We sell cleaning machines to contractors who wash solar parks and large roofs. They want a remote-controlled robot that drives on the panels and brushes them, wet or dry.

1. We expect to sell 400 a year.
2. It cleans a strip at least 1,000 mm wide in one pass, and reaches 35 m/min on near-level panels.
3. It is at most 1,350 mm wide and 1,000 mm long, not counting whatever guides the hose.
4. It weighs at most 45 kg. For carrying, it comes apart without tools into loads of at most 35 kg. Its grips take 400 N in all.
5. It works on slopes up to 20°. Take the friction of wet glass as 0.4.
6. Its weight over the area it stands on is at most 10 kPa. It crosses 50 mm gaps between panels, and clamps that stand 5 mm proud.
7. Water comes at up to 10 bar through a garden-hose quick connector on a G1/2 thread. At 10 bar at least 15 L/min reaches the glass.
8. The full hose drags with 30 N and may come from any side. The robot must not run over it, and a snag of 80 N must do no damage.
9. It runs 3 hours on a charge. The battery comes out without tools.
10. It is steered from up to 100 m. It stops by itself before it can fall over an edge ahead or behind, and when the radio link is lost. It carries an emergency stop.
11. Brushing depth can be set, and worn bristles changed, on site with hand tools.
12. It lives outdoors at 0 to 40 °C in rain, spray and grit, and takes knocks of 3 g in a van.
13. We have a general machine, sheet-metal and welding shop. Regular suppliers do castings, mouldings, forgings, extrusions, printed parts, rubber, springs, coating, electronics and standard drive parts.

## Design

## Grip sets the limit, not power

I expect 39 kg, or 383 N. On 20° the slope pulls 383 × sin 20° = 131 N, and the hose adds 30 N. Wet glass gives 0.4 × 383 × cos 20° = 144 N. Stronger motors cannot close that gap, so the hose should come from uphill.

The hardest push against an obstacle is on dry glass. With friction near 1 it equals the weight, 383 N.

## Four choices that shape the machine

| Question | Chosen | Alternative | Why it loses |
|---|---|---|---|
| Standing on glass | Two tracks, 60 mm wide, 485 mm between wheel axes: 7.6 kPa on average at 45 kg | Four 60 mm wheels, each with 20 mm of contact | 92 kPa |
| Brushing | One 1,100 mm roller ahead | A second roller behind | About 1,120 mm long, and some 12 kg more |
| Driving the roller | Motor behind it, belt at one end | Motor in line with it | About 1,330 mm wide with shaft and coupling, and the motor hangs outside the brush |
| Hose | Arm on a swivel | Fixed inlet at the rear | The tracks meet the hose in a turn |

## Tracks and their drives

A 30-tooth T10 wheel moves the track 300 mm a turn, so 133 rpm gives 39.9 m/min. On 20° with the hose, each wheel needs 161 / 2 × 0.0477 = 3.8 N m. The 100 W gearmotors give 5.8 N m rated and 12 N m peak. At rated torque 82 N remains for rolling and brush drag. Spring brakes lock the wheels at rest; their supplier must confirm the same 3.8 N m at each wheel. With the hose pulling downhill, wet glass itself lets the tracks slide above 17.6°.

Each drive shaft has a bearing on both sides of its wheel: a 6903 in a housing on the tub, and a flange unit on the side plate. Peak belt pull of 251 N and half the weight, at right angles, make 316 N before the track's own tension. That bends the Ø14 keyed section to about 35 MPa. Three rollers a side support the lower run, and the rear idler slides to tension the track.

## A head that lifts but cannot roll

The end plates and the belt case curve round the roller at 38 mm, which keeps the head's lowest metal 12 mm above the glass. Clamps under the front rollers dip the nose 9.2 mm, and a curve of 41 mm would leave only 9 mm. The case reaches 610 mm from the middle, where 1.1° of roll would put it on the panel. Two pins in line across the robot therefore allow lift only. A 383 N snag at one end puts 383 × (0.5 + 610 / 359) ≈ 840 N on the nearer pin, or 8 MPa on its 10 × 10 mm bush.

An M8 screw 21 mm ahead of the pins sets the depth. The roller is 130 mm ahead, so one turn moves it 1.25 × 130 / 21 = 7.7 mm. New bristles reach 15 mm into the glass line at the lowest setting. Fixed stops on the lugs end the travel there and at 14.5° up.

## Turning the brush and losing its heat

The 300 W motor gives 4.5 N m at 460 rpm, or 217 W, so 83 W becomes heat in a closed box. Two saddles with soft gap filler take the heat to the box wall and fins. I estimate the skin at 32 K above the air, still to be tested. At 40 °C that makes 72 °C, which burns a hand, so a slotted sheet guard stands 2 to 8 mm off the box's fins, top and cap. With the head fully lifted it clears the glass by 3 mm. It holds back some air, so the test must be run with it on, and must measure the guard too. A thermistor turns the current down.

The roller runs in two 6002 bearings. The drive end locates it, and the idle stub slides 1.5 mm each way, so length errors do not load the bearings.

## Water through a turning joint

The farthest corner of the robot is about 710 mm from the swivel, and the arm reaches 835 mm. The arm is cranked upward to pass over the aerial. An 80 N snag bends its 20 × 2 mm tube with 66 N m, which is 142 MPa. The swivel's bearings are 84 mm apart and each carries 80 × 835 / 84 = 795 N. Two ribs and a 6.35 mm plate under the cover spread that moment.

Four nozzles of 5.5 L/min at 10 bar spray ahead of the brush from a pipe that is also the hood's front edge.

## Keeping the bay dry

The tub's rim stands 14 mm above the frame, and lid and cover lap outside it. Gutters at the hinges and between lid and cover drain over the tub's walls. Four Ø8 holes in the floor let out what still gets in.

## Materials and processes at 400 a year

This volume suits folded sheet, bar and simple extrusions better than moulds.

| Pieces | Material | Process and what it asks |
|---|---|---|
| Tub, beams, side plates, decks, hood, lid, cover, motor box guard | 5052-H32 | Laser and bend, with inner radius of one thickness; powder after any welding |
| Drive wheels, idlers | 6061-T6 | Slices of toothed bar, then turned |
| Road rollers, housings, hubs, axles, swivel body | 6061-T6 | Turned, anodised |
| End plates, belt case | 6061-T6 | Laser blanks or bar, milled |
| Lugs, depth block and shelf | 6061-T6 | Sawn or milled |
| Spray pipe, inlet boss | 6061-T6 | Sawn tube; turned; pipe ends tapped after welding |
| Head beam, roller core, motor box | 6063-T6 | Extruded, ends tapped |
| Drive shafts, stubs, spindle, tie axles | Stainless 303 | Turned |
| Hose arm, handles, tensioners | Stainless 304 | Bent tube and rod; folded sheet |
| Gaskets and pads | EPDM, foam | Die cut |

Motors, tracks, brush strips, bearings, seals, battery, connectors, sensors, latch and fittings are bought.

## Leads and hose

Every lead to the control box plugs into a sealed socket on its outside, so the box stays shut in service. The brush cable leaves through the front beam, rises through a keeper and has an in-line plug. A Ø14 hose joins swivel and spray pipe with push-in fittings.

## Edges

Four ultrasonic sensors look down in line with the tracks. The front pair leads the drive wheels by 119 mm. A tilt sensor limits speed to 15 m/min on 20°. With 50 ms of delay the stop then takes 12.5 + 94 ≈ 107 mm. A hose pulling downhill lengthens that: on 16° it already takes 117 mm, and above that only the rope holds. The limits are therefore 40 m/min up to 3°, 35 up to 5°, 25 up to 12° and 15 beyond, which keeps the stop within 118 mm up to 16°; 25 m/min on 15° would take 201 mm. The 118 mm lies only 1 mm inside the front pair's lead, so the delay must be measured, and the limits lowered if it is longer. The rear pair leads the idlers by only 87 mm, but the weight lies far ahead of them.

A gap looks like an edge at first. The robot brakes at every drop, but if it is down to 3 m/min before 60 mm, it creeps on that far. It drives on once glass returns. If none does, the creep ends on 20° in 2.5 + 3.8 ≈ 6 mm, or 66 mm in all. Where braking takes longer than 60 mm, it simply goes on to the stop reckoned above.

## Building and servicing

The chassis is fitted with clinch nuts, welded and coated. The control box, motors, shafts and wheels follow, then tracks, side plates, the other electrics and covers. The head is built separately and pinned on last, and then its hose and cable are joined.

Two star knobs free the battery. For new bristles, two screws release the idle end plate, the hub is unscrewed, and the strips slide out.

## Check against the brief

| Need | Verdict |
|---|---|
| Strip, speed | Met: 1,100 mm; 39.9 m/min |
| Size | Met: 1,195 × about 910 mm |
| Mass, loads | To be tested: 39 kg estimated, body about 27 kg. Parting without tools is met: two pins with ring cotters, an in-line plug and a push-in hose free the head |
| Grips, 400 N | To be tested |
| 20° slope | Missed when hauling the hose uphill: grip ends near 17.6°, even without brush drag. With the hose from uphill 13 N is spare, which the brush uses up at 13 × 0.05 = 0.65 N m of its motor's 4.5 N m: a depth or turning direction that avoids this on 20° must be worked out, then tested. Even 45 kg would leave only 15 N for a 30 N hose. To the buyer: may it always come from uphill above 15°, since hauling at 17° leaves under 5 N for brush drag? |
| 10 kPa | Missed at the front: the mean over the tracks' outline is 6.6 kPa, but the nose-heavy balance raises the front to about 22 kPa |
| Gaps | Missed facing down 20° with the hose pulling from ahead: at a 50 mm gap some 7 N down on the coupling tips it, so the new balance must be reckoned with the hose on. To be tested without the hose: balance allows about 65 mm downhill. The robot creeps on to 60 mm, past a 50 mm gap, and without glass the creep ends at 60 + 6 = 66 mm of the 119 mm |
| Clamps | Met: with clamps under both front rollers the nose dips 5 × 230 / 125 = 9.2 mm, and at its lowest setting the head keeps 12 − 9.2 = 2.8 mm. Where a second pair of clamps stands only some 355 mm further on, one turn of the screw makes that 10.5 mm and clears them too |
| Water | To be tested: 22 L/min with 10 bar at the nozzles |
| Hose clearance | To be tested |
| 80 N snag | Missed: it can tip the robot. To be tested: the spindle should yield near 105 N |
| 3 hours | To be tested: 592 Wh allows 197 W on average |
| Battery without tools | Met |
| Radio, stops | Missed above 16° with the hose pulling downhill, where only the rope holds; this stays open until the buyer answers on the hose. The emergency stop is on the rear beam. The rest is to be tested; no sensor guards the side edges: the brief asks only for ahead and behind, so the driver must watch them |
| Depth, bristles | Met, but the head cannot go lower to follow wear, so the strips are due once their 15 mm of reach is worn off |
| Weather, heat, 3 g | To be tested |

The main weakness is balance. The battery lies as far back as it can be lifted out, yet about 50 N down on the coupling, with the arm straight ahead, lifts the rear on the level. Facing down 20° it takes about 32 N. From 15° a safety rope goes on the two rear eyes. An 80 N snag can still tip it: a counterweight behind the rear beam and wider tracks that reach further forward must prevent that and bring the front to 10 kPa, within the 6 kg left. The tread ends 6 mm behind the front beam, so beam, sensors and head must move forward too; whether the 6 kg and the 90 mm of length left suffice is still to be worked out.

Not yet in the model that follows:

- holding up its release: balance, with the tracks, beam, sensors and head that must move for it

design.py (build123d, millimetres) builds the pieces and their assembly, and ends with product, the parts list, where each made piece names the folder of its shop programs. Its other words: bodies: what moves as one, the first standing still; joins: how the copies of a body hold; joints: a tree, each at 0 in the pose drawn; stops: copies that meet at the end of a range; couples: gears, screws, belts and cables; rolls: how it runs on the floor; cables: drawn only; order: each copy with the way it comes from, and how far; show: about six seconds of the product at work; along: threaded on before the wire is fixed; slings: cloth or cord fast to two bodies; carries: the load of its use; yearly: how many are made in a year; spec: the ratings, loads, sizes and flows of such a product; drives: what moves each axis. Part 1 of 4:

FILE: design.py
"""Tracked solar panel washing robot with one roller brush. x is forward, y to its left, z up from the glass."""
import math

from build123d import *


# ---- stock and standards
PLATE, SKIN, THIN = 2.66, 1.9, 1.52  # sheet gauges, each bent at an inner radius of one thickness
CAP_T, RING_T, END_T = 4.76, 6.35, 7.94  # plate gauges
CORNER_GAP = 0.5  # between the flanges of a folded box
PITCH = {3: 0.5, 4: 0.7, 5: 0.8, 6: 1, 8: 1.25, 10: 1.5}
CORE = {3: 2.5, 4: 3.3, 5: 4.2, 6: 5, 8: 6.8, 10: 8.5}  # tap drills
CLEAR = {3: 3.4, 4: 4.5, 5: 5.5, 6: 6.6, 8: 9, 10: 11}
CLINCH = {5: (6.4, 8.7, 2), 6: (8.7, 11, 4)}  # hole, body, height
SINK = {4: 9, 5: 11.2}  # ISO 10642 heads
G18, G14, G38, G12 = (9.73, 0.907), (13.16, 1.337), (16.66, 1.337), (20.96, 1.814)  # ISO 228 pipe threads
B6001, B6002, B6803 = (12, 28, 8, 17.1), (15, 32, 9, 20.4), (17, 26, 5, 19.9)  # bore, outside, width, over the inner ring
B6902, B6903 = (15, 28, 7, 19), (17, 30, 7, 21)
SEAT_GRIP, WHEEL_GRIP = 0.015, 0.02  # M7 seats for standing outer rings; N7 and retaining compound for turning ones, which are still tight at 70 C
FLAT_GASKET, FLAT_SQUEEZED = 1.5, 1.2  # rubber sheet, free and fitted
CLIP_GROOVE, CLIP_SLOT = {12: 11.5, 14: 13.4, 15: 14.3}, 1.1  # DIN 471
WASHER_T, LARGE_WASHER_T = 1.6, 2  # ISO 7089 M6 and M8, ISO 7093 M8
KEY4, KEY5 = (4, 16, 2.5, 1.8), (5, 40, 3, 2.3)  # DIN 6885: width, length, depth in shaft and in hub
RAMP = 20  # degrees; the cones that lead a seal onto its track

# ---- body
DECK_Z, FRAME_LOW = 126, 30
FRAME_TOP = DECK_Z - THIN
BAY_X, BEAM_X, BEAM_Y = 306, 336, 350  # inside and outside of the end beams
WEB_X = BAY_X + PLATE
TUB_Y, TUB_LOW, TUB_END_H, COAMING = 186, 18, 18, 138.8
FLOOR, TUB_IN = TUB_LOW + PLATE, TUB_Y - PLATE
COAMING_H, DRAIN_X, DRAIN_Y, DRAIN_D = 24, 294, 168, 8
SIDE_Y, SIDE_EDGE = 318, 332
SIDE_TAB, SIDE_TAB_LOW = 26, 80  # the end tabs lie above the curve of the track
SIDE_IN = SIDE_Y - PLATE
DECK_X, DECK_IN, DECK_Y, DECK_SKIRT = 331, 191, 336, 18
LID_BACK, LID_FRONT, LID_Y, LID_Z, LID_SKIRT = -328, 80, 190, 143, 15
COVER_BACK, COVER_FRONT, COVER_Z, COVER_FOOT = 82, 338, 157, 24
RIB_SPAN, RIB_H, BACKING_W = 96, 34, 80  # two ribs and the plate between them carry the swivel
MEMBER_BACK, MEMBER_FRONT = 48, 92
GUTTER_X, GUTTER_Z = -281, 114
LID_RIB_BACK, LID_RIB_FRONT, LID_RIB_Y, LID_RIB_H = -3, 43, 174, 17
HINGE_X, HINGE_Y, HINGE_UP, HINGE_PITCH, HINGE_REACH = -321, 110, 10, 33, 22
HINGE_Z = FRAME_TOP + HINGE_UP
LID_OPEN, STAY_X, STAY_Y, STAY_Z, STAY_D, STAY_EYE, STAY_R = 120, -20, 168, 112, 1.5, 1.6, 12
LID_SCREW_X = -120
LATCH_X, LATCH_Y, LATCH_L, LATCH_W, LATCH_D = 20, -40, 115, 30, 22
HANDLE_Y, HANDLE_SPAN, HANDLE_H, HANDLE_D, HANDLE_R, HANDLE_THREAD = 327, 120, 38, 8, 14, 11
FOOT_D, FOOT_H, FOOT_BASE = 15, 14, 2
GASKET_W, GASKET_T, GASKET_BACK, GASKET_FRONT = 10, 4, -287, 54  # foam, squeezed by a third
GAUGE_AT, SWITCH_AT, AERIAL_AT = (287, -62), (275, -122), (292, 134)
GAUGE_D, SWITCH_D, AERIAL_D = 28, 20, 6.35
KEEPER_GAP, KEEPER_H, KEEPER_REACH, KEEPER_Z = 25, 11, 13, 134
KEEPER_W = KEEPER_GAP + 2 * SKIN
OUTLET_Y, OUTLET_Z, GROMMET_D = 42, 104, 12
SENSOR_X = {-1: 327, 1: 364}  # rear and front; the front pair stands just behind the hood, 119 ahead of the drive wheels
SENSOR_Y, SENSOR_Z, SENSOR_D, SENSOR_L = 278, 56, 12, 38  # the faces stand 48 over the glass, 28 clear of the blind zone
SENSOR_SHELF, SENSOR_TENON, SENSOR_WINDOW, SENSOR_ARM, SENSOR_NOSE = 26, 12, 20, (34, 16), 10
WAY_Y, WAY_Z = {-1: 168, 1: 145}, 106  # the leads' ways through the rear and the front beam
STOP_Y, STOP_Z, STOP_D, STOP_DEEP = 152, 87, 22, 47  # beside the battery
EYE_Y, EYE_Z, EYE_THREAD, EYE_COLLAR, EYE_RING = 205, 54, 13, (20, 6), (20, 36)  # DIN 580 M8, for the safety rope's bridle, beside the tub's walls

# ---- running gear
AXLE_Z, WHEEL_X, WHEEL_BASE, TRACK_Y, TRACK_W = 55, 245, 485, 280, 60
IDLER_X = WHEEL_X - WHEEL_BASE  # pulled right back, the tread stays 7 clear of the rear beam
TRACK_PITCH, WHEEL_TEETH, TOOTH_H, TRACK_BACK, CORD = 10, 30, 2.5, 2, 0.93  # ISO 17396 T10
WHEEL_PITCH_R = WHEEL_TEETH * TRACK_PITCH / (2 * math.pi)
WHEEL_R = WHEEL_PITCH_R - CORD
TRACK_IN = TRACK_Y - TRACK_W / 2
GUIDE_W, GUIDE_H, GUIDE_SLOT, GUIDE_DEEP = 8, 4.5, 9, 5
WHEEL_RIM, WHEEL_HUB, WHEEL_CORE, SPOKE_W, SPOKES = 80, 35, 12, 3, 6
ROAD_D, ROAD_PITCH, ROAD_BORE, ROAD_WAIST, ROAD_RIM, ROAD_RIB = 50, 120, 25, 31, 9, 4
ROAD_GAP = (TRACK_W - GUIDE_SLOT) / 2 - ROAD_RIB - ROAD_RIM
ROAD_GROOVES = [(ROAD_RIM, ROAD_GAP), ((TRACK_W - GUIDE_SLOT) / 2, GUIDE_SLOT), (TRACK_W - ROAD_RIM - ROAD_GAP, ROAD_GAP)]  # start and width
ROAD_Z = AXLE_Z - WHEEL_R + TOOTH_H + ROAD_D / 2
AXLE_D, AXLE_L, AXLE_THREAD = 16, SIDE_IN - TUB_Y, 20
AXLE_SEAT = TRACK_IN - TUB_Y
TIE_Z, TIE_L, TIE_STUD = 79, AXLE_L - PLATE, 26
TIE_WAIST, TIE_ENDS = 12, (28, 4)  # its middle is turned down to save weight
TENSION_W, TENSION_BACK, TENSION_FRONT, TENSION_TAB, TENSION_LOCK, TENSION_JACK = 30, 54, 15, 23, 33, 15
TENSION_SLACK, TENSION_PULL = 7, 4  # the idler's travel forward and back, to set the track's tension
TENSION_FIT, TENSION_COVER = 18, 30  # with the side plate off it comes this far forward, where the track's guide passes over the teeth; the inner plate's nose
TENSION_RUN, TENSION_MIDDLE = TENSION_SLACK + TENSION_PULL, (TENSION_SLACK - TENSION_PULL) / 2
HOUSING_D, HOUSING_NOSE, HOUSING_L, HOUSING_SEAT, HOUSING_PILOT, HOUSING_RELIEF, SEAL_D, SEAL_W = 60, 34, 58, 12, 5, 0.4, 26, 7
SEAL_TRACK, WHEEL_SEAT = 16, 14  # the drive shaft steps down from bearing to seal to wheel
SOCKET_Y, SOCKET_D, SOCKET_DEEP, SOCKET_KEY = 191, 20, 26, 18
SOCKET_RELIEF = (16.5, 5)  # diameter and width of the groove that the slotting tool runs out into
SHAFT_NECK, SHAFT_STEP, SHAFT_L = (y - SOCKET_Y for y in (TUB_Y + HOUSING_L - SEAL_W - B6903[2], 313, 335))
UNIT_BOLTS, UNIT_BASE, UNIT_COLLAR = 48, 5.5, 19  # KFL001
MOTOR_PILOT, MOTOR_PCD, MOTOR_SHAFT = 32, 44, 12
TRAVEL_MOTOR = dict(gear=(56, 48), can=(54, 78), tail=(56, 32), shaft=28, key=18)
BRUSH_MOTOR = dict(gear=(62, 36), can=(65, 98), tail=(64, 6), shaft=45, key=26)

# ---- battery and control box
BATTERY, BATTERY_X, PAD_T, TRAY_GAP, TRAY_LIP = (165, 250, 75), -190, 5, 4, 20  # as far back as it can be lifted out, against the weight of the head
BATTERY_Z, BATTERY_SOCKET = FLOOR + SKIN + PAD_T, (-60, 46)
STRAP_W, STRAP_H, STRAP_Y, STRAP_END, STRAP_PAD, POST_L = 40, 12, 142, 11, (240, 30, 4.5), 85  # the pad is squeezed by a third
STRAP_Z = FLOOR + POST_L
BOX, BOX_X, BOX_WALL, BOX_LID, BOX_BOSS = (160, 240, 50), 65, 3, 12, 5
BOARD, BOARD_Z = (120, 200, 1.6), FLOOR + BOX_WALL + BOX_BOSS
BOARD_HOLES = [(x, y) for x in (-54, 54) for y in (-84, -20, 20, 84)]
PORTS = {"battery": ("Power", -1, 0), "right motor": ("Motor", 1, -40), "left motor": ("Motor", 1, 40), "brush": ("Head", 1, 0),
         "panel": ("Panel", 1, -72), "aerial": ("Aerial", 1, 72), "stop": ("Stop", -1, 60), "rear right": ("Signal", -1, -94), "rear left": ("Signal", -1, 94),
         "front right": ("Signal", 1, -94), "front left": ("Signal", 1, 94)}  # kind, wall and y of each sealed socket; no plug fits a socket of another kind
POWER_THREAD, POWER_RING, SIGNAL_THREAD, SIGNAL_RING, SMA = (20, 1.5), (22, 1), (10, 0.75), (8, 1), (AERIAL_D, 0.706)  # signals: IEC 61076-2-104 M8
CODED_THREAD, CODED_RING = (16, 1.5), (12, 1)  # IEC 61076-2-101 M12: A-coded for the panel, B-coded for the stop button
PANEL_THREAD = {"Power": POWER_THREAD, "Motor": POWER_THREAD, "Head": POWER_THREAD, "Panel": CODED_THREAD, "Stop": CODED_THREAD, "Signal": SIGNAL_THREAD, "Aerial": SMA}
PANEL_NUTS = {POWER_THREAD: ("Socket nut M20", 24, 5), CODED_THREAD: ("Socket nut M16", 19, 4), SIGNAL_THREAD: ("Socket nut M10", 13, 2.5), SMA: ("Aerial nut", 8, 2.5)}  # flats, height
PANEL_FLAT, PANEL_PLAY = 0.45, 0.1  # each socket's thread has a flat, this part of its diameter from the axis, that clocks it in a D-shaped hole
PANEL_FLANGE, PANEL_TAIL, POWER_NOSE, CODED_NOSE, SMA_NOSE = 3, 10, 14, 13, 9
PLUG_L, CODED_PLUG_L, PLUG_ARM = 29, 47, 32  # where the straight plugs end, and each arm of an angled one
TERMINAL_X, TERMINAL_H, HEADER_X, THERMISTOR_Y = 43, 5, 50, 10  # on the board: mouths of the screw terminals, the upright signal headers, and that of the brush motor's thermistor

# ---- head mount
# The head hangs on two pins in line with the tub's walls, which keep it parallel to the tracks; it is free only to lift.
PIN_X, PIVOT_Z, PIN_D, PIN_BUSH = 345, 78, 10, 12
LUG_Y, LUG_T, LUG_R, LUG_H, LUG_FLANK = TUB_Y, 10, 12, 48, 35
LUG_W, LUG_BASE, LUG_BOLTS, LUG_STOP = 54, 6, (38, 32), (22.5, 12)  # the stop's height over the beam and its width beside the eye
TEE_W, TEE_BASE, TEE_WEB, TEE_BOLTS, NOSE = 46, 5, 10, 30, (-6.8, 17, 3)
TEE_Y = LUG_Y - 1.3 - TEE_WEB / 2  # the bush's flange and 0.3 of play
HEEL = (WEB_X + LUG_STOP[0] + NOSE[2] - PIN_X, -NOSE[1], NOSE[2])  # the fixed lower stop: it meets the body lug with the head's metal 12 above the glass
BLOCK, BLOCK_BOLTS, DEPTH_X, DEPTH_SCREW = (23, 44, 32), 28, 366, 55  # the screw has no head, so that a socket drops over it onto the lock nut
REST_X, REST_FLATS, REST_H, REST_THREAD = 368, 13, 6, 9  # the hardened pad under the screw
SHELF, SHELF_T, SHELF_W, SHELF_Z, SHELF_BOLTS = (76.2, 76.2), 9.53, 44, 39, (26, (21, 66))  # angle 3 x 3 x 3/8 inch
LIFT = math.degrees(math.asin((PIN_X - WEB_X - LUG_STOP[0] - NOSE[2]) / math.hypot(*NOSE[:2])) - math.atan(-NOSE[0] / NOSE[1]))

# ---- head
ROLLER_X, ROLLER_Z, ROLLER_D, ROLLER_L, ROWS, BRISTLE_BEND = 475, 50, 130, 1100, 12, 9
CORE_BORE, CORE_TUBE, CORE_D, HOLDER_W, HOLDER_SLOT, HOLDER_MOUTH, HOLDER_LIP = 41, 44, 60, 8, 5.2, 4, 1.4
PORT_PCD, PORT_D, PORT_THREAD = 33, 7.6, 14
DISC_D, DISC_T, SPIGOT_D, SPIGOT_L, STUB_D, STUB_IN, STUB_PIN = 72, 4, 25.4, 22, 16, 26, 17
COLLAR_D, COLLAR_L = 20, 9
IDLE_FLOAT, IDLE_PLAY = 1.5, 0.02  # the idle stub slides this far each way in its bearing, on a greased f7 seat
END_Y = 560  # inner face of the end plates
END_OUT = END_Y + END_T
STUB_Y = ROLLER_L / 2 + DISC_T
CUP_D, CUP_FLANGE, CUP_L, CUP_LIP, CUP_PCD, CUP_CLIP = 37, 54, 16, 3, 46, (33.7, 1.3)  # DIN 472 groove
BELT_C, BELT_RISE, BELT_W, BELT_PITCH, PULLEY_TEETH, PULLEY_Y, PULLEY_L, BELT_RUN = 152.5, 10, 15, 5, 24, 577, 28, 3  # HTD 5M
MOTOR_X, MOTOR_Z = ROLLER_X - BELT_C * math.cos(math.radians(BELT_RISE)), ROLLER_Z + BELT_C * math.sin(math.radians(BELT_RISE))
CASE_R, CASE_DEEP, CASE_WALL, CASE_BOSS, CASE_CORNER = 38, 42, 3, 5.5, 7
CASE_HOLES = [(u, v) for u in (0, BELT_C - 20) for v in (-33, 33)]
RAIL_X, RAIL_W, RAIL_H, RAIL_PITCH, RAIL_THREAD = 390, 20, 40, 20, 18  # 20 x 40 profile, slot 5
POCKET_DEEP, POCKET_PLAY, POCKET_CORNER = 3, 0.2, 5  # each end of the beam sits in a pocket, which locates and clocks its end plate
RAIL_Y = END_Y + POCKET_DEEP
SLOT_MOUTH, SLOT_LIP, SLOT_W, SLOT_DEEP = 5.2, 1.8, 11, 6.3
RAIL_BACK = RAIL_X - RAIL_W / 2
HOOD_BACK, HOOD_LOW, HOOD_STEP, HOOD_KNEE, HOOD_Z, HOOD_Y = RAIL_BACK - THIN, 56, 125, 440, 168, 551
PIPE_X, PIPE_D, PIPE_WALL, PIPE_Y = 535, 32, 3.5, HOOD_Y + PLATE
PIPE_Z = HOOD_Z - PIPE_D / 2
HOOD_FRONT = PIPE_X - math.sqrt((PIPE_D / 2) ** 2 - (PIPE_D / 2 - THIN) ** 2)  # where the sheet meets the pipe
CHEEK_W = 25
NOZZLE_PITCH, NOZZLE_DIP, PIPE_PLUG, PLUG_THREAD, PLUG_RING = 300, 40, (27, 2), 19, 1.5
BOSS_D, BOSS_H, BOSS_FOOT, BOSS_FLARE, BOSS_DEEP, BOSS_BEAD = 22, 14, 26, 5, 7, 3.5  # the weld's bead fills the hood's notch round the foot
BOSS_BORE, BOSS_THREAD = 11.8, 11
MBOX, MBOX_X, MBOX_L, MBOX_WALL, MBOX_BOLTS, MBOX_THREAD, MBOX_GLAND = 90, 332, 147, 2, 76, 12, (13, 12)
MBOX_Z = HOOD_STEP - MBOX / 2
GUARD_GAP, GUARD_BACK, GUARD_FRONT, GUARD_LOW, GUARD_TOP = 8, 270.5, 384, 19.5, 131  # the gap is over the cap; the rest are outer faces
GUARD_Y = MBOX_L + FLAT_SQUEEZED + CAP_T + GUARD_GAP + THIN - END_Y
# The motor's heat passes through soft gap filler into two saddles of the box, and leaves by its fins, the end plate, the hood and the beam
SADDLE_GAP, SADDLE_T, SADDLE_ARC, SADDLE_WEB = 2, 1.5, 90, 4
SADDLE_AT, CAN_R = (MOTOR_X - MBOX_X, MBOX_Z - MOTOR_Z), BRUSH_MOTOR["can"][0] / 2
FIN_T, FIN_H, FIN_PITCH, FINS = 1.5, 12, 10, 7  # under the box and behind it
END_BACK, IDLE_BACK = 283, 373

# ---- swivel and hose arm; heights from the underside of the swivel's flange
SWIVEL_X, SWIVEL_FLANGE, SWIVEL_T, SWIVEL_PCD = 160, 96, 5, 78
SWIVEL_D, SWIVEL_H, NECK_D, NECK_H, SWIVEL_SPIGOT, SWIVEL_LOW = 48, 30, 31, 42, 34, -48  # the spigot sets the bearings 84 apart
SWIVEL_BORE, OUTLET_H, OUTLET_THREAD, GALLERY, O_GROOVE, O_LEVELS = 17.2, 18, 9, (23, 9), (20.4, 2.65), (1, 10.8, 28.5)
WEEP_H, WEEP_D = 6.8, 3  # what passes the middle ring runs out over the flange; the lowest ring bears no pressure
JOURNAL_D, JOURNAL_LOW, WAIST_D, WAIST_L = 16.95, -5, 16, 9  # the cross holes lie in waists, so that their edges pass clear of the O-rings
SPINDLE_LOW, SPINDLE_TOP, SPINDLE_BORE, SPINDLE_CROSS, SPINDLE_THREAD = SWIVEL_LOW - 3.5, 95.5, 9, 8.5, (16, 1.5)
SPINDLE_PLUG, SPINDLE_PLUG_DEEP = (10, 1), 11  # DIN 906
SLEEVE_D, SLEEVE_L, SLEEVE_H, SLEEVE_WASHER, SLEEVE_SEAT = 28, 38, 47, 2, 9.5
SLEEVE_GALLERY, SLEEVE_RINGS = (22, 12), (4.5, SLEEVE_L - 4.5)
ARM_H, ARM_TURN, ARM_D, ARM_WALL, ARM_R = SLEEVE_H + SLEEVE_L / 2, 36, 20, 2, 40
ARM_RUNS, ARM_BENDS = (92, 59, 592), (30, 28.5)
NIPPLE_SPIGOT, NIPPLE_NECK, NIPPLE_THREAD, NIPPLE_BORE, NIPPLE_RELIEF = 8, 10, 11, 12, (18.4, 3.15)
COUPLING_RING, COUPLING_GROOVE = (11, 2.5), (35.5, 39)  # bore and cord of the O-ring at the tip, and the walls of its groove
HOSE_D, BRUSH_CABLE, LEAD_D = 14, 6.4, 3.5

X, Y, Z = Vector(1, 0, 0), Vector(0, 1, 0), Vector(0, 0, 1)
SIDES = (-1, 1)  # right, left
UP, DOWN = (Align.CENTER, Align.CENTER, Align.MIN), (Align.CENTER, Align.CENTER, Align.MAX)
SIDE_VIEW = Plane.XZ  # sketches in x and z; its normal is -y


# ================================================================ drawing helpers
def at(origin, z=Z, x=None):
    """A place whose z axis points along z."""
    return Location(Plane(origin, x_dir=x or (Y if abs(z.X) > 0.99 else (X - z * z.X).normalized()), z_dir=z))


def up(height, turn=0):
    return Location((0, 0, height), (0, 0, turn))


def ring_of(place, pcd, count, start=45):
    return [place * Rot(0, 0, start + 360 * k / count) * Pos(pcd / 2, 0, 0) for k in range(count)]


def outline(points):
    """A face through corners (x, y); a third value is the corner's radius, or its chamfer if negative."""
    corners = []
    for before, here, after in zip(points[-1:] + points[:-1], points, points[1:] + points[:1]):
        p, size = Vector(here[:2]), here[2] if len(here) > 2 else 0
        a, b = (Vector(before[:2]) - p).normalized(), (Vector(after[:2]) - p).normalized()
        half = math.radians(a.get_angle(b)) / 2
        back = size / math.tan(half) if size > 0 else -size
        crown = p + (a + b).normalized() * (size / math.sin(half) - size) if size > 0 else None
        corners.append((p + a * back, crown, p + b * back))
    return joined(corners)


def wrapped(circles):
    """A face wrapped round circles (x, y, r), listed anticlockwise."""
    ways = [math.atan2(b[1] - a[1], b[0] - a[0]) - math.acos((a[2] - b[2]) / math.dist(a[:2], b[:2])) for a, b in zip(circles, circles[1:] + circles[:1])]
    corners = []
    for (x, y, r), start, end in zip(circles, ways[-1:] + ways[:-1], ways):
        sweep = (end - start) % math.tau
        corners.append([Vector(x + r * math.cos(start + sweep * f), y + r * math.sin(start + sweep * f)) for f in (0, 0.5, 1)])
    return joined(corners)


def joined(corners):
    edges = []
    for (start, crown, end), following in zip(corners, corners[1:] + corners[:1]):
        if (end - start).length > 1e-6:
            edges.append(Edge.make_line(start, end) if crown is None else Edge.make_three_point_arc(start, crown, end))
        if (following[0] - end).length > 1e-6:
            edges.append(Edge.make_line(end, following[0]))
    face = Face(Wire(edges))
    return face if face.normal_at().Z > 0 else -face


def strip(points, t):
    """Section of folded sheet: one face follows the points, and the metal lies to their left."""
    p = [Vector(q) for q in points]
    left = [Z.cross((b - a).normalized()) for a, b in zip(p, p[1:])]
    near, far = [], []
    for q, a, b in zip(p, left[:1] + left, left + left[-1:]):
        turn, other = a.cross(b).Z, q + (a + b) * (t / (1 + a.dot(b)))
        radii = (0, 0) if abs(turn) < 1e-6 else (2 * t, t) if turn > 0 else (t, 2 * t)
        near.append((q.X, q.Y, radii[0]))
        far.append((other.X, other.Y, radii[1]))
    return outline(near + far[::-1])


def across(section, y0, y1, mode=Mode.ADD):
    """Extrudes a section in x and z from y0 to y1."""
    extrude(SIDE_VIEW.offset(-y0) * section, amount=y1 - y0, dir=Y, mode=mode)


def along(section, x0, x1, mode=Mode.ADD):
    """Extrudes a section in y and z from x0 to x1."""
    extrude(Plane.YZ.offset(x0) * section, amount=x1 - x0, dir=X, mode=mode)


def upright(section, z0, z1, mode=Mode.ADD):
    extrude(Plane.XY.offset(z0) * section, amount=z1 - z0, dir=Z, mode=mode)


def block(xs, ys, zs, mode=Mode.ADD):
    with Locations(tuple(sum(v) / 2 for v in (xs, ys, zs))):
        Box(*[abs(b - a) for a, b in (xs, ys, zs)], mode=mode)


def turned(points, mode=Mode.ADD):
    """Revolves corners (diameter, z) about the z axis."""
    revolve(Plane.XZ * outline([(p[0] / 2, *p[1:]) for p in points]), Axis.Z, mode=mode)


def groove(d0, d1, z, width):
    turned([(d0, z), (d1, z), (d1, z + width), (d0, z + width)], Mode.SUBTRACT)


def holes(d, places, depth):
    """Holes from each place, against its z axis."""
    with Locations(*places):
        Cylinder(d / 2, depth, align=DOWN, mode=Mode.SUBTRACT)


def drilled(d, places, depth):
    """Blind holes that end in the drill's point."""
    holes(d, places, depth)
    with Locations(*[p * up(-depth) for p in places]):
        Cone(0, d / 2, 0.3 * d, align=DOWN, mode=Mode.SUBTRACT)


def tapped(d, places, depth):
    holes(d, places, depth)
    drilled(CORE[d], places, depth + 3 * PITCH[d])


def sunk(d, places, depth):
    holes(CLEAR[d], places, depth)
    with Locations(*places):
        Cone(0, SINK[d] / 2, SINK[d] / 2, align=DOWN, mode=Mode.SUBTRACT)


def slots(length, width, places, depth):
    """Round-ended slots along each place's x axis."""
    for place in places:
        face = wrapped([((width - length) / 2, 0, width / 2), ((length - width) / 2, 0, width / 2)])
        extrude(place * face, amount=-depth, mode=Mode.SUBTRACT)


def hexagon(flats, z0, z1, mode=Mode.ADD):
    r = flats / math.sqrt(3)
    upright(outline([(r * math.cos(k * math.pi / 3), r * math.sin(k * math.pi / 3)) for k in range(6)]), z0, z1, mode)


def ramp_from(d, track=JOURNAL_D):
    """Length of the cone that leads a seal from that diameter onto its track."""
    return (track - d) / 2 / math.tan(math.radians(RAMP))


def keyseat(key, shaft, z):
    slots(key[1], key[0], [at((shaft / 2, 0, z), X, Z)], key[2])


def key_place(key, shaft, z):
    return at((shaft / 2 - key[2], 0, z), X, Z)


# ================================================================ places that several pieces share
DECK_SCREWS = [at((e * 323, s * y, DECK_Z)) for s in SIDES for e in SIDES for y in (222, 300)]
SIDE_SCREWS = [at((e * WEB_X, s * 301, z), e * X) for s in SIDES for e in SIDES for z in (88, 110)]
HANDLE_SCREWS = [at((e * HANDLE_SPAN / 2, s * HANDLE_Y, FRAME_TOP - PLATE), -Z) for s in SIDES for e in SIDES]
COVER_REAR_SCREWS = [at((66, s * 120, FRAME_TOP + SKIN)) for s in SIDES]
COVER_FRONT_SCREWS = [at((323, s * 120, FRAME_TOP - PLATE), -Z) for s in SIDES]
HINGES = [at((HINGE_X, s * HINGE_Y, HINGE_Z)) for s in SIDES]
HINGE_SCREWS = [h * at((0, e * HINGE_PITCH / 2, -HINGE_UP - PLATE), -Z) for h in HINGES for e in SIDES]
HINGE_STUDS = [h * at((HINGE_REACH, e * HINGE_PITCH / 2, LID_Z - HINGE_Z), -Z) for h in HINGES for e in SIDES]
LID_STUDS = [at((STAY_X, s * STAY_Y, LID_Z), -Z) for s in SIDES]
WALL_STUDS = [at((STAY_X, s * TUB_Y, STAY_Z), -s * Y) for s in SIDES]
POSTS = [Pos(BATTERY_X, s * STRAP_Y, FLOOR) for s in SIDES]
KNOBS = [p * up(POST_L + SKIN) for p in POSTS]
PACK_SOCKET = at((BATTERY[0] / 2, *BATTERY_SOCKET), X, Z)  # on the battery
BOX_SCREWS = [at((BOX_X + e * 60, s * (BOX[1] / 2 + 11), FLOOR + BOX_WALL)) for s in SIDES for e in SIDES]
BOX_LID_SCREWS = [at((BOX_X + e * (BOX[0] / 2 - 7), s * (BOX[1] / 2 - 7), FLOOR + BOX[2] + BOX_LID)) for s in SIDES for e in SIDES]
BOARD_SCREWS = [at((BOX_X + x, y, BOARD_Z + BOARD[2])) for x, y in BOARD_HOLES]
BOX_SOCKETS = {name: at((BOX_X + e * BOX[0] / 2, y, AXLE_Z), e * X, Z) for name, (_, e, y) in PORTS.items()}
SENSORS = [at((e * SENSOR_X[e], s * SENSOR_Y, SENSOR_Z), -Z, Y) for e in SIDES for s in SIDES]
CABLE_WAYS = [at((e * WEB_X, s * WAY_Y[e], WAY_Z), e * X) for e in SIDES for s in SIDES]
STOP = at((-WEB_X, STOP_Y, STOP_Z), -X)
ROPE_EYES = [at((-WEB_X, s * EYE_Y, EYE_Z), -X) for s in SIDES]
LATCH, LID_SCREW = at((LATCH_X, LATCH_Y, LID_Z)), at((LID_SCREW_X, 0, LID_Z))
GAUGE, SWITCH, AERIAL = (at((*p, COVER_Z)) for p in (GAUGE_AT, SWITCH_AT, AERIAL_AT))
OUTLET = at((WEB_X, OUTLET_Y, OUTLET_Z), X)
KEEPER, KEEPER_SCREW = at((COVER_FRONT, 0, KEEPER_Z), X), at((-KEEPER_W / 2, 0, KEEPER_REACH), -X)


def on_axle(x, z, y, s, outward=1):
    """A place on an axle of side s, y out from the middle."""
    return at((x, s * y, z), outward * s * Y, X)


ROAD_AXLES = [(k * ROAD_PITCH, ROAD_Z) for k in (-1, 0, 1)]
MOTOR_SCREWS = [p for s in SIDES for p in ring_of(on_axle(WHEEL_X, AXLE_Z, TUB_Y + HOUSING_SEAT, s), MOTOR_PCD, 4)]
UNIT_SCREWS = [on_axle(WHEEL_X + e * UNIT_BOLTS / 2, AXLE_Z, SIDE_Y + UNIT_BASE, s) for s in SIDES for e in SIDES]
AXLE_SCREWS = [on_axle(x, z, TUB_IN, s, -1) for s in SIDES for x, z in ROAD_AXLES + [(0, TIE_Z)]]
INNER_TENSIONERS, TENSIONERS = ([on_axle(IDLER_X, AXLE_Z, y, s, way) for s in SIDES] for y, way in ((TUB_IN, -1), (SIDE_Y, 1)))
LOCK_SCREWS = [p * Pos(-TENSION_LOCK, 0, PLATE) for p in TENSIONERS]
JACK_SCREWS = [p * at((-WEB_X - IDLER_X, 0, TENSION_JACK), -X) for p in INNER_TENSIONERS + TENSIONERS]

BODY_LUGS = [at((PIN_X, s * LUG_Y, PIVOT_Z), s * Z) for s in SIDES]
LUG_MIDDLE = (LUG_T - LUG_STOP[1]) / 2
LUG_HOLES = [at((WEB_X + LUG_BASE - PIN_X, LUG_MIDDLE + s * LUG_BOLTS[0] / 2, e * LUG_BOLTS[1] / 2), X) for s in SIDES for e in SIDES]
LUG_SCREWS = [lug * p for lug in BODY_LUGS for p in LUG_HOLES]
DEPTH_SHELF = Pos(WEB_X, 0, SHELF_Z)
SHELF_HOLES = [at((SHELF_T, s * SHELF_BOLTS[0] / 2, z), X) for s in SIDES for z in SHELF_BOLTS[1]]
SHELF_SCREWS = [DEPTH_SHELF * p for p in SHELF_HOLES]
REST = Pos(REST_X - WEB_X, 0, SHELF_T)  # on the shelf
RAIL_LOW, RAIL_HIGH = PIVOT_Z - RAIL_PITCH / 2, PIVOT_Z + RAIL_PITCH / 2
TEE_SCREWS = [at((HOOD_BACK - TEE_BASE, s * TEE_Y + e * TEE_BOLTS / 2, z), -X) for s in SIDES for e in SIDES for z in (RAIL_LOW, RAIL_HIGH)]
BLOCK_SCREWS = [at((HOOD_BACK - BLOCK[0], s * BLOCK_BOLTS / 2, z), -X) for s in SIDES for z in (RAIL_LOW, RAIL_HIGH)]
HOOD_SCREWS = [at((HOOD_BACK, s * y, RAIL_HIGH), -X) for s in SIDES for y in (250, 385)]
RAIL_SCREWS = [on_axle(RAIL_X, z, END_OUT, s) for s in SIDES for z in (RAIL_LOW, RAIL_HIGH)]
BELT_WAY = Vector(MOTOR_X - ROLLER_X, 0, MOTOR_Z - ROLLER_Z).normalized()


def on_belt(u, y, s=-1):
    """A place u from the roller toward the motor, y out from the middle; its x axis points to the motor."""
    return at(Vector(ROLLER_X, s * y, ROLLER_Z) + BELT_WAY * u, s * Y, BELT_WAY)


CUP_SCREWS = [p for s in SIDES for p in ring_of(on_belt(0, END_Y + CUP_L, s), CUP_PCD, 3, 0)]
CASE_SCREWS = [on_belt(0, END_OUT + FLAT_SQUEEZED + CASE_DEEP) * Pos(u, v) for u, v in CASE_HOLES]
BRUSH_MOTOR_SCREWS = [on_belt(BELT_C, END_OUT) * Pos(p.position) for p in ring_of(Location(), MOTOR_PCD, 4)]
MBOX_PORTS = [(e * MBOX_BOLTS / 2, f * MBOX_BOLTS / 2) for e in SIDES for f in SIDES]
MBOX_SCREWS = [on_axle(MBOX_X + x, MBOX_Z + z, END_OUT, -1) for x, z in MBOX_PORTS]
GUARD_SCREWS = [at((MBOX_X + x, GUARD_Y, MBOX_Z + z), Y) for x, z in MBOX_PORTS]
NOZZLE_WAY = Vector(math.cos(math.radians(NOZZLE_DIP)), 0, -math.sin(math.radians(NOZZLE_DIP)))
NOZZLES = [at(NOZZLE_WAY * (PIPE_D / 2) + Y * ((k - 1.5) * NOZZLE_PITCH), NOZZLE_WAY) for k in range(4)]  # on the pipe
SWIVEL_SEAT = at((SWIVEL_X, 0, COVER_Z))
SWIVEL = SWIVEL_SEAT * up(FLAT_SQUEEZED)
SWIVEL_SCREWS = ring_of(up(SWIVEL_T), SWIVEL_PCD, 4)
OUTLETS = [at((e * SWIVEL_D / 2, 0, OUTLET_H), e * X) for e in SIDES]
WEEP = at((0, SWIVEL_D / 2, WEEP_H), Y)


def arm_path():
    """Start, ends of the runs and bends, and the crowns of the bends of the hose arm, in its own x and z."""
    p, slope, points, crowns = Vector(SLEEVE_SEAT, 0, 0), 0, [], []
    way = lambda a: Vector(math.cos(a), 0, math.sin(a))
    for run, bend in zip(ARM_RUNS, (math.radians(ARM_BENDS[0]), -math.radians(ARM_BENDS[1]), 0)):
        points += [p, p + way(slope) * run]
        crowns.append(points[-1] + way(slope + bend / 4) * (2 * ARM_R * math.sin(abs(bend) / 4)))
        p, slope = points[-1] + way(slope + bend / 2) * (2 * ARM_R * math.sin(abs(bend) / 2)), slope + bend
    return points, crowns, at(p, way(slope), Y)


# ================================================================ chassis
def make_tub():
    with BuildPart() as tub:
        along(strip([(-TUB_Y, COAMING), (-TUB_Y, TUB_LOW), (TUB_Y, TUB_LOW), (TUB_Y, COAMING)], PLATE), -BAY_X, BAY_X)
        for xs, z in (((-BAY_X, GUTTER_X - 2 * SKIN), GUTTER_Z + SKIN), ((MEMBER_BACK + 2 * PLATE, MEMBER_FRONT - 2 * PLATE), FRAME_TOP)):  # the gutters drain over the walls
            block(xs, (-TUB_Y, TUB_Y), (z, COAMING), Mode.SUBTRACT)
        holes(MOTOR_PILOT + 0.3, [on_axle(WHEEL_X, AXLE_Z, TUB_Y, s) for s in SIDES], PLATE)
        holes(CLEAR[5], MOTOR_SCREWS, HOUSING_SEAT + PLATE)
        holes(CLEAR[8], AXLE_SCREWS, PLATE)
        slots(CLEAR[8] + TENSION_FIT + TENSION_PULL, CLEAR[8], [p * Pos((TENSION_FIT - TENSION_PULL) / 2, 0) for p in INNER_TENSIONERS], PLATE)
        holes(CLINCH[5][0], POSTS + BOX_SCREWS, 3 * PLATE)
        holes(DRAIN_D, [Pos(e * DRAIN_X, s * DRAIN_Y, FLOOR) for e in SIDES for s in SIDES], PLATE)  # one drain lies lowest on any slope
        holes(4, [p * up(PLATE) for p in WALL_STUDS], PLATE)
    return tub.part


def make_tub_end():  # closes the tub below a beam
    with BuildPart() as end:
        extrude(outline([(-TUB_IN, 0, PLATE), (TUB_IN, 0, PLATE), (TUB_IN, TUB_END_H, 1), (-TUB_IN, TUB_END_H, 1)]), amount=PLATE)
    return end.part


def make_front_coaming():  # carries the tub's rim across the front beam, inside the cover
    with BuildPart() as coaming:
        Box(2 * TUB_IN, COAMING_H, PLATE, align=UP)
    return coaming.part


def make_rear_gutter():
    with BuildPart() as gutter:
        across(strip([(-BAY_X, GUTTER_Z), (GUTTER_X, GUTTER_Z), (GUTTER_X, COAMING)], SKIN), -TUB_IN, TUB_IN)
    return gutter.part


def end_beam(e):
    """A channel with closed ends that opens away from the body; e is 1 at the front and -1 at the rear."""
    with BuildPart() as beam:
        across(strip([(e * BEAM_X, FRAME_TOP), (e * BAY_X, FRAME_TOP), (e * BAY_X, FRAME_LOW), (e * BEAM_X, FRAME_LOW)][::e], PLATE), -BEAM_Y + 3 * PLATE, BEAM_Y - 3 * PLATE)
        upright(strip([(e * BEAM_X, BEAM_Y), (e * BAY_X, BEAM_Y), (e * BAY_X, -BEAM_Y), (e * BEAM_X, -BEAM_Y)][::e], PLATE), FRAME_LOW + 3 * PLATE, FRAME_TOP - 3 * PLATE)
        flat = (e * (WEB_X + PLATE), e * BEAM_X)
        for s, z in zip(SIDES, (FRAME_LOW, FRAME_TOP - PLATE)):
            block(flat, (s * BEAM_Y, s * (BEAM_Y - PLATE)), (FRAME_LOW, FRAME_TOP))
            block(flat, (PLATE + CORNER_GAP - BEAM_Y, BEAM_Y - PLATE - CORNER_GAP), (z, z + PLATE))
        holes(CLINCH[5][0], DECK_SCREWS, THIN + PLATE)
        holes(CLEAR[5], SIDE_SCREWS, PLATE)
        with Locations(*[(e * (BAY_X + PLATE / 2), s * SENSOR_Y, SENSOR_Z + PLATE / 2) for s in SIDES]):  # a slot for each edge sensor's shelf or arm
            Box(PLATE, SENSOR_TENON + 0.3, PLATE + 0.3, mode=Mode.SUBTRACT)
        holes(GROMMET_D, CABLE_WAYS, PLATE)
        holes(4, [at((e * 324, s * BEAM_Y, z), s * Y) for s in SIDES for z in (68, 102)], PLATE)
    return beam.part


def make_front_beam():
    with BuildPart() as beam:
        add(end_beam(1))
        holes(CLINCH[6][0], LUG_SCREWS, LUG_BASE + PLATE)
        holes(CLINCH[5][0], SHELF_SCREWS, SHELF_T + PLATE)
        holes(12.3, [OUTLET], PLATE)
        holes(CLEAR[5], COVER_FRONT_SCREWS, PLATE)
        holes(9, [p * up(FRAME_TOP - PLATE - FRAME_LOW) for p in COVER_FRONT_SCREWS], PLATE)  # a driver passes here
    return beam.part


def make_rear_beam():
    with BuildPart() as beam:
        add(end_beam(-1))
        holes(CLEAR[6], JACK_SCREWS, PLATE)
        holes(STOP_D + 0.3, [STOP], PLATE)
        holes(CLEAR[8], ROPE_EYES, PLATE)
        slots(2 * SENSOR_WINDOW, SENSOR_WINDOW, [Pos(-SENSOR_X[-1] - SENSOR_WINDOW / 2, s * SENSOR_Y, FRAME_LOW + PLATE) for s in SIDES], PLATE)  # under the edge sensors
        holes(CLEAR[4], HINGE_SCREWS, PLATE)
        holes(6, [p * up(FRAME_TOP - PLATE - FRAME_LOW) for p in HINGE_SCREWS], PLATE)  # a driver passes here
    return beam.part


def make_sensor_shelf():
    (tip, back, front), w, t = (x - SENSOR_X[-1] for x in (BAY_X, WEB_X, BEAM_X)), SENSOR_SHELF / 2, SENSOR_TENON / 2
    with BuildPart() as shelf:
        extrude(outline([(tip, -t), (back, -t), (back, -w), (front, -w, 4), (front, w, 4), (back, w), (back, t), (tip, t)]), amount=PLATE)
        holes(SENSOR_D + 0.3, [up(PLATE)], PLATE)
    return shelf.part


def make_sensor_arm():  # holds a front edge sensor out ahead of the beam, and shields its face from the sides
    (tip, back), w, low = (x - SENSOR_X[1] for x in (BAY_X, WEB_X)), SENSOR_ARM[0] / 2, PLATE - SENSOR_ARM[1]
    with BuildPart() as arm:
        along(strip([(w, low), (w, PLATE), (-w, PLATE), (-w, low)], PLATE), back, SENSOR_NOSE)
        block((tip, back), (-SENSOR_TENON / 2, SENSOR_TENON / 2), (0, PLATE))
        holes(SENSOR_D + 0.3, [up(PLATE)], PLATE)
    return arm.part


def make_cross_member():  # a gutter under the gap between lid and cover; both its sides rise to the tub's rim
    low = FRAME_TOP - PLATE
    with BuildPart() as member:
        across(strip([(MEMBER_BACK, COAMING), (MEMBER_BACK, low), (MEMBER_FRONT, low), (MEMBER_FRONT, COAMING)], PLATE), -TUB_IN, TUB_IN)
        holes(CLINCH[5][0], COVER_REAR_SCREWS, SKIN + PLATE)
    return member.part


def make_left_side_plate():
    with BuildPart() as plate:
        along(strip([(SIDE_EDGE, FRAME_TOP), (SIDE_IN, FRAME_TOP), (SIDE_IN, FRAME_LOW), (SIDE_EDGE, FRAME_LOW)], PLATE), -BAY_X + 3 * PLATE, BAY_X - 3 * PLATE)
        upright(strip([(BAY_X, SIDE_Y - SIDE_TAB), (BAY_X, SIDE_Y), (-BAY_X, SIDE_Y), (-BAY_X, SIDE_Y - SIDE_TAB)], PLATE), SIDE_TAB_LOW, FRAME_TOP - 2 * PLATE - 1)
        block((CORNER_GAP - BAY_X, BAY_X - CORNER_GAP), (SIDE_IN, SIDE_Y), (FRAME_LOW + 2 * PLATE, SIDE_TAB_LOW - PLATE))
        for z in (FRAME_LOW, FRAME_TOP - PLATE):
            block((CORNER_GAP - BAY_X, BAY_X - CORNER_GAP), (SIDE_Y + PLATE, SIDE_EDGE), (z, z + PLATE))
        holes(CLINCH[5][0], SIDE_SCREWS, 2 * PLATE)
        holes(CLEAR[10], [on_axle(0, TIE_Z, SIDE_Y, 1)], PLATE)
        holes(B6001[0] + 4, [on_axle(WHEEL_X, AXLE_Z, SIDE_Y, 1)], PLATE)
        holes(CLINCH[6][0], UNIT_SCREWS + LOCK_SCREWS, UNIT_BASE + PLATE)
        slots(CLEAR[8] + TENSION_RUN, CLEAR[8], [TENSIONERS[1] * Pos(TENSION_MIDDLE, 0)], PLATE)
        holes(CLEAR[5], HANDLE_SCREWS, PLATE)
        holes(CLEAR[5], [p * up(FRAME_TOP - PLATE - FRAME_LOW) for p in HANDLE_SCREWS], PLATE)  # a key passes here
    return plate.part


def make_right_side_plate():
    with BuildPart() as plate:
        mirror(make_left_side_plate(), about=Plane.XZ)
    return plate.part


def make_deck():
    low = DECK_Z - DECK_SKIRT
    with BuildPart() as deck:
        along(strip([(DECK_Y, low), (DECK_Y, DECK_Z), (DECK_IN, DECK_Z), (DECK_IN, low)], THIN), CORNER_GAP - BAY_X, BAY_X - CORNER_GAP)
        upright(outline([(x, y, 2) for x, y in ((-DECK_X, DECK_IN + 3 * THIN), (DECK_X, DECK_IN + 3 * THIN), (DECK_X, DECK_Y - 3 * THIN), (-DECK_X, DECK_Y - 3 * THIN))]), FRAME_TOP, DECK_Z)
        holes(CLEAR[5], DECK_SCREWS, THIN)
        holes(CLEAR[5], HANDLE_SCREWS, PLATE + THIN)
    return deck.part


# The corner seams and bend reliefs of lid and cover are welded shut and ground flush before coating; they are drawn as folded
def make_lid():
    low = LID_Z - LID_SKIRT
    with BuildPart() as lid:
        along(strip([(LID_Y, low), (LID_Y, LID_Z), (-LID_Y, LID_Z), (-LID_Y, low)], THIN), LID_BACK + 3 * THIN, LID_FRONT)
        across(strip([(LID_FRONT, LID_Z), (LID_BACK, LID_Z), (LID_BACK, low)], THIN), -LID_Y + 3 * THIN, LID_Y - 3 * THIN)
        for s in SIDES:
            block((LID_BACK, LID_FRONT), (s * LID_Y, s * (LID_Y - THIN)), (low, LID_Z - 2 * THIN))
        block((LID_BACK, LID_BACK + THIN), (THIN + CORNER_GAP - LID_Y, LID_Y - THIN - CORNER_GAP), (low, LID_Z - 2 * THIN))
        for s in SIDES:  # the hinges pass through the skirt
            block((LID_BACK, LID_BACK + 2.5 * THIN), (s * (HINGE_Y - 24), s * (HINGE_Y + 24)), (low, LID_Z), Mode.SUBTRACT)
        holes(LATCH_D + 0.3, [LATCH], THIN)
        holes(CLEAR[4], [LID_SCREW], THIN)  # the lid hangs by this hole while it is coated; a screw bedded in sealant shuts it
        holes(4, [p * up(THIN) for p in HINGE_STUDS + LID_STUDS], THIN)
    return lid.part


def make_lid_rib():  # spreads the latch's pull over the gasket
    top = LID_Z - THIN
    with BuildPart() as rib:
        across(strip([(LID_RIB_FRONT, top - LID_RIB_H), (LID_RIB_FRONT, top), (LID_RIB_BACK, top), (LID_RIB_BACK, top - LID_RIB_H)], SKIN), -LID_RIB_Y, LID_RIB_Y)
        holes(LATCH_D + 1, [LATCH], THIN + SKIN)
    return rib.part

def make_front_cover():  # it laps over the tub's rim on all four sides, so that what enters at its feet runs off outside
    wall, inner = (FRAME_TOP, COVER_Z - 2 * SKIN), LID_Y - SKIN - CORNER_GAP
    with BuildPart() as cover:
        along(strip([(LID_Y, FRAME_TOP), (LID_Y, COVER_Z), (-LID_Y, COVER_Z), (-LID_Y, FRAME_TOP)], SKIN), COVER_BACK + 3 * SKIN, COVER_FRONT - 3 * SKIN)
        across(strip([(COVER_FRONT - COVER_FOOT, FRAME_TOP), (COVER_FRONT, FRAME_TOP), (COVER_FRONT, COVER_Z), (COVER_BACK, COVER_Z), (COVER_BACK, FRAME_TOP + SKIN),
                      (COVER_BACK - COVER_FOOT, FRAME_TOP + SKIN)], SKIN), 10 - LID_Y, LID_Y - 10)
        across(strip([(COVER_FRONT, FRAME_TOP + 2 * SKIN), (COVER_FRONT, COVER_Z), (COVER_BACK, COVER_Z), (COVER_BACK, FRAME_TOP + 2 * SKIN)], SKIN), -LID_Y + 3 * SKIN, LID_Y - 3 * SKIN)
        for s, x in zip(SIDES, (COVER_BACK, COVER_FRONT - SKIN)):
            block((COVER_BACK, COVER_FRONT), (s * LID_Y, s * (LID_Y - SKIN)), wall)
            block((x, x + SKIN), (-inner, inner), (FRAME_TOP + 2 * SKIN, wall[1]))
        holes(SWIVEL_SPIGOT + 0.3, [SWIVEL_SEAT], SKIN)
        holes(CLEAR[5], [SWIVEL_SEAT * p for p in SWIVEL_SCREWS], SWIVEL_T + SKIN)
        for d, place in ((GAUGE_D, GAUGE), (SWITCH_D, SWITCH), (AERIAL_D, AERIAL)):
            holes(d + 0.25, [place], SKIN)
        holes(CLEAR[5], COVER_REAR_SCREWS, SKIN)
        holes(CLINCH[5][0], COVER_FRONT_SCREWS, PLATE + SKIN)
    return cover.part


def make_cover_rib():  # carries the swivel's moment to the cover's side walls
    top, y, inner, notch = COVER_Z - SKIN, LID_Y - SKIN, TUB_IN - 1.5, COAMING + 1.2  # the tub's walls rise inside the cover
    half = [(BACKING_W, top - RIB_H), (inner, notch - 6, 2), (inner, notch), (y, notch), (y, top, -2 * SKIN)]
    with BuildPart() as rib:
        extrude(outline(half + [(-p[0], *p[1:]) for p in half[::-1]]), amount=PLATE)
    return rib.part


def make_cable_keeper():  # the brush cable rises between its ears, behind a screw, and stays clear of the depth screw
    w, r = KEEPER_W / 2, KEEPER_H / 2
    with BuildPart() as keeper:
        across(strip([(-w, KEEPER_REACH), (-w, 0), (w, 0), (w, KEEPER_REACH)], SKIN), -r, r)
        with Locations(KEEPER_SCREW, KEEPER_SCREW * up(SKIN - KEEPER_W)):
            Cylinder(r, SKIN, align=DOWN)
        holes(CLEAR[4], [KEEPER_SCREW], KEEPER_W)
    return keeper.part


def make_lid_gasket():
    length, width = GASKET_FRONT - GASKET_BACK, 2 * (LID_Y - 2 * THIN)
    with BuildPart() as gasket:
        with BuildSketch():
            RectangleRounded(length, width, 2)
            RectangleRounded(length - 2 * GASKET_W, width - 2 * GASKET_W, 3, mode=Mode.SUBTRACT)
        extrude(amount=GASKET_T)
    return gasket.part


def make_handle():
    x, top = HANDLE_SPAN / 2, HANDLE_H - FOOT_BASE
    with BuildPart() as handle:
        with BuildLine(Plane.XZ) as path:
            FilletPolyline((-x, 0), (-x, top), (x, top), (x, 0), radius=HANDLE_R)
        with BuildSketch(Plane.XY.shift_origin((-x, 0, 0))):
            Circle(HANDLE_D / 2)
        sweep(path=path.line)
        tapped(5, [at((e * x, 0, 0), -Z) for e in SIDES], HANDLE_THREAD)
    return handle.part


def make_handle_foot():
    with BuildPart() as foot:
        turned([(CLEAR[5], 0), (FOOT_D, 0, -0.5), (FOOT_D, FOOT_H, -1.5), (HANDLE_D + 0.2, FOOT_H, -0.3), (HANDLE_D + 0.2, FOOT_BASE), (CLEAR[5], FOOT_BASE)])
    return foot.part


def make_battery_tray():
    x, y = (v / 2 + TRAY_GAP + SKIN for v in BATTERY[:2])
    with BuildPart() as tray:
        along(strip([(-y, TRAY_LIP), (-y, 0), (y, 0), (y, TRAY_LIP)], SKIN), 3 * SKIN - x, x - 3 * SKIN)
        across(strip([(-x, TRAY_LIP), (-x, 0), (x, 0), (x, TRAY_LIP)], SKIN), 3 * SKIN - y, y - 3 * SKIN)
        holes(90, [Pos(0, s * 60, SKIN) for s in SIDES], SKIN)
    return tray.part


def make_battery_pad():
    with BuildPart() as pad:
        with BuildSketch():
            RectangleRounded(*BATTERY[:2], 5)
        extrude(amount=PAD_T)
    return pad.part


def make_strap_pad():
    with BuildPart() as pad:
        with BuildSketch():
            RectangleRounded(*STRAP_PAD[:2], 3)
        extrude(amount=STRAP_PAD[2])
    return pad.part


def make_battery_strap():
    back, front, top = BATTERY_X - STRAP_W / 2, BATTERY_X + STRAP_W / 2, STRAP_Z + STRAP_H
    with BuildPart() as strap:
        across(strip([(back, top), (back, STRAP_Z), (front, STRAP_Z), (front, top)], SKIN), -STRAP_Y - STRAP_END, STRAP_Y + STRAP_END)
        holes(CLEAR[5], KNOBS, SKIN)
    return strap.part


# ================================================================ running gear
def pulley_bar():
    """Section of the spoked T10 pulley bar; a tooth points along y."""
    polar = lambda r, arc, k: (r * math.cos(a := (k + 0.5) * math.tau / WHEEL_TEETH + math.pi / 2 + arc / WHEEL_R), r * math.sin(a))
    gap = ((WHEEL_R, -3.3), (WHEEL_R - TOOTH_H - 0.1, -2.15), (WHEEL_R - TOOTH_H - 0.1, 2.15), (WHEEL_R, 3.3))
    with BuildSketch() as windows:
        Circle(WHEEL_RIM / 2)
        Circle(WHEEL_HUB / 2, mode=Mode.SUBTRACT)
        with PolarLocations(0, SPOKES):
            Rectangle(WHEEL_R, SPOKE_W, align=(Align.MIN, Align.CENTER), mode=Mode.SUBTRACT)
        fillet(windows.vertices(), 3)
    with BuildSketch() as bar:
        add(outline([(*polar(r, arc, k), 0.5) for k in range(WHEEL_TEETH) for r, arc in gap]))
        add(windows.sketch, mode=Mode.SUBTRACT)
        Circle(WHEEL_CORE / 2, mode=Mode.SUBTRACT)
    return bar.sketch


def wheel_blank():
    with BuildPart() as blank:
        extrude(pulley_bar(), amount=TRACK_W)
        groove(2 * (WHEEL_R - GUIDE_DEEP), 2 * WHEEL_R + 1, (TRACK_W - GUIDE_SLOT) / 2, GUIDE_SLOT)
    return blank.part


def bearing_bore():
    """Corners of the bore of an idler or road roller, with a 6001 seat at each end."""
    d, w = B6001[1] - WHEEL_GRIP, B6001[2]
    return [(d + 1, 0), (d, 0.5), (d, w), (ROAD_BORE, w), (ROAD_BORE, TRACK_W - w), (d, TRACK_W - w), (d, TRACK_W - 0.5), (d + 1, TRACK_W)]


def make_drive_wheel():
    d = WHEEL_SEAT
    with BuildPart() as wheel:
        add(wheel_blank())
        turned([(0, 0), (d + 1, 0), (d, 0.5), (d, TRACK_W - 0.5), (d + 1, TRACK_W), (0, TRACK_W)], Mode.SUBTRACT)
        block((0, d / 2 + KEY5[3]), (-KEY5[0] / 2, KEY5[0] / 2), (0, TRACK_W), Mode.SUBTRACT)
    return wheel.part


def make_idler_wheel():
    with BuildPart() as wheel:
        add(wheel_blank())
        turned([(0, 0), *bearing_bore(), (0, TRACK_W)], Mode.SUBTRACT)
    return wheel.part


def make_road_roller():  # a rim over each bearing, and a rib on each side of the track's guide; grit falls out between them
    with BuildPart() as roller:
        turned([*bearing_bore(), (ROAD_D, TRACK_W, -1), (ROAD_D, 0, -1)])
        for z, width in ROAD_GROOVES:
            groove(ROAD_WAIST, ROAD_D, z, width)
    return roller.part


def make_wheel_axle(inset=0):
    d, end = B6001[0], AXLE_L - inset
    with BuildPart() as axle:
        turned([(0, inset), (AXLE_D, inset, -0.5), (AXLE_D, AXLE_SEAT, -0.3), (d, AXLE_SEAT), (d, end, -0.3), (0, end)])
        groove(CLIP_GROOVE[d], d, AXLE_SEAT + TRACK_W, CLIP_SLOT)
        tapped(8, [at((0, 0, inset), -Z), up(end)], AXLE_THREAD)
    return axle.part


def make_idler_axle():  # a large washer at each end bridges the tension slot; its bolts take 12 N m
    return make_wheel_axle(LARGE_WASHER_T)


def tie_waist(d=TIE_WAIST):
    """Corners of the tie axle's waist, at that diameter."""
    start, end, ramp = TIE_ENDS[0], TIE_L - TIE_ENDS[1], ramp_from(d, AXLE_D)
    return [(AXLE_D, start), (d, start + ramp), (d, end - ramp), (AXLE_D, end)]


def make_tie_axle():
    with BuildPart() as axle:
        turned([(0, 0), (AXLE_D, 0, -0.5), (AXLE_D, TIE_L, -0.3), (10, TIE_L), (10, TIE_L + TIE_STUD, -1), (0, TIE_L + TIE_STUD)])
        turned(tie_waist(), Mode.SUBTRACT)
        tapped(8, [at((0, 0, 0), -Z)], AXLE_THREAD)
    return axle.part


def make_roller_carrier():
    with BuildPart() as carrier:
        extrude(wrapped([(-ROAD_PITCH, ROAD_Z, 14), (ROAD_PITCH, ROAD_Z, 14), (0, TIE_Z, 18)]), amount=PLATE)
        holes(B6001[0] + 0.3, [Pos(x, z, PLATE) for x, z in ROAD_AXLES], PLATE)
        holes(CLEAR[10], [Pos(0, TIE_Z, PLATE)], PLATE)
        holes(32, [Pos(e * 48, ROAD_Z + 14, PLATE) for e in SIDES], PLATE)
    return carrier.part


def tension_plate(nose):
    """A plate on the idler's bolt, with a tab for the jack screw."""
    w = TENSION_W / 2
    with BuildPart() as plate:
        across(strip([(-TENSION_BACK, TENSION_TAB), (-TENSION_BACK, 0), (nose - w, 0)], PLATE), -w, w)
        with Locations((nose - w, 0)):
            Cylinder(w, PLATE, align=UP)
        holes(CLEAR[8], [up(PLATE)], PLATE)
        holes(6, [at((-TENSION_BACK, 0, TENSION_JACK), -X)], PLATE)
    return plate.part


def make_tensioner():
    with BuildPart() as plate:
        add(tension_plate(TENSION_FRONT))
        slots(CLEAR[6] + TENSION_RUN, CLEAR[6], [Pos(-TENSION_LOCK - TENSION_MIDDLE, 0, PLATE)], PLATE)
    return plate.part


def make_inner_tensioner():  # it covers the tub's slot at every setting
    return tension_plate(TENSION_COVER)


def make_axle_housing():  # the bearing drops through the motor's pilot bore and a relief, and is tight only in its own width
    d, free, step = B6903[1] - SEAT_GRIP, B6903[1] + HOUSING_RELIEF, HOUSING_L - SEAL_W
    with BuildPart() as housing:
        turned([(MOTOR_PILOT, 0, -0.5), (HOUSING_D, 0, -0.5), (HOUSING_D, HOUSING_SEAT, -0.5), (HOUSING_NOSE, HOUSING_SEAT), (HOUSING_NOSE, HOUSING_L, -1), (SEAL_D, HOUSING_L, -0.5),
                (SEAL_D, step), (d, step), (d, step - B6903[2]), (free, step - B6903[2] - 1), (free, HOUSING_PILOT, -0.4), (MOTOR_PILOT, HOUSING_PILOT)])
        holes(CLEAR[5], ring_of(up(HOUSING_SEAT), MOTOR_PCD, 4), HOUSING_SEAT)
    return housing.part
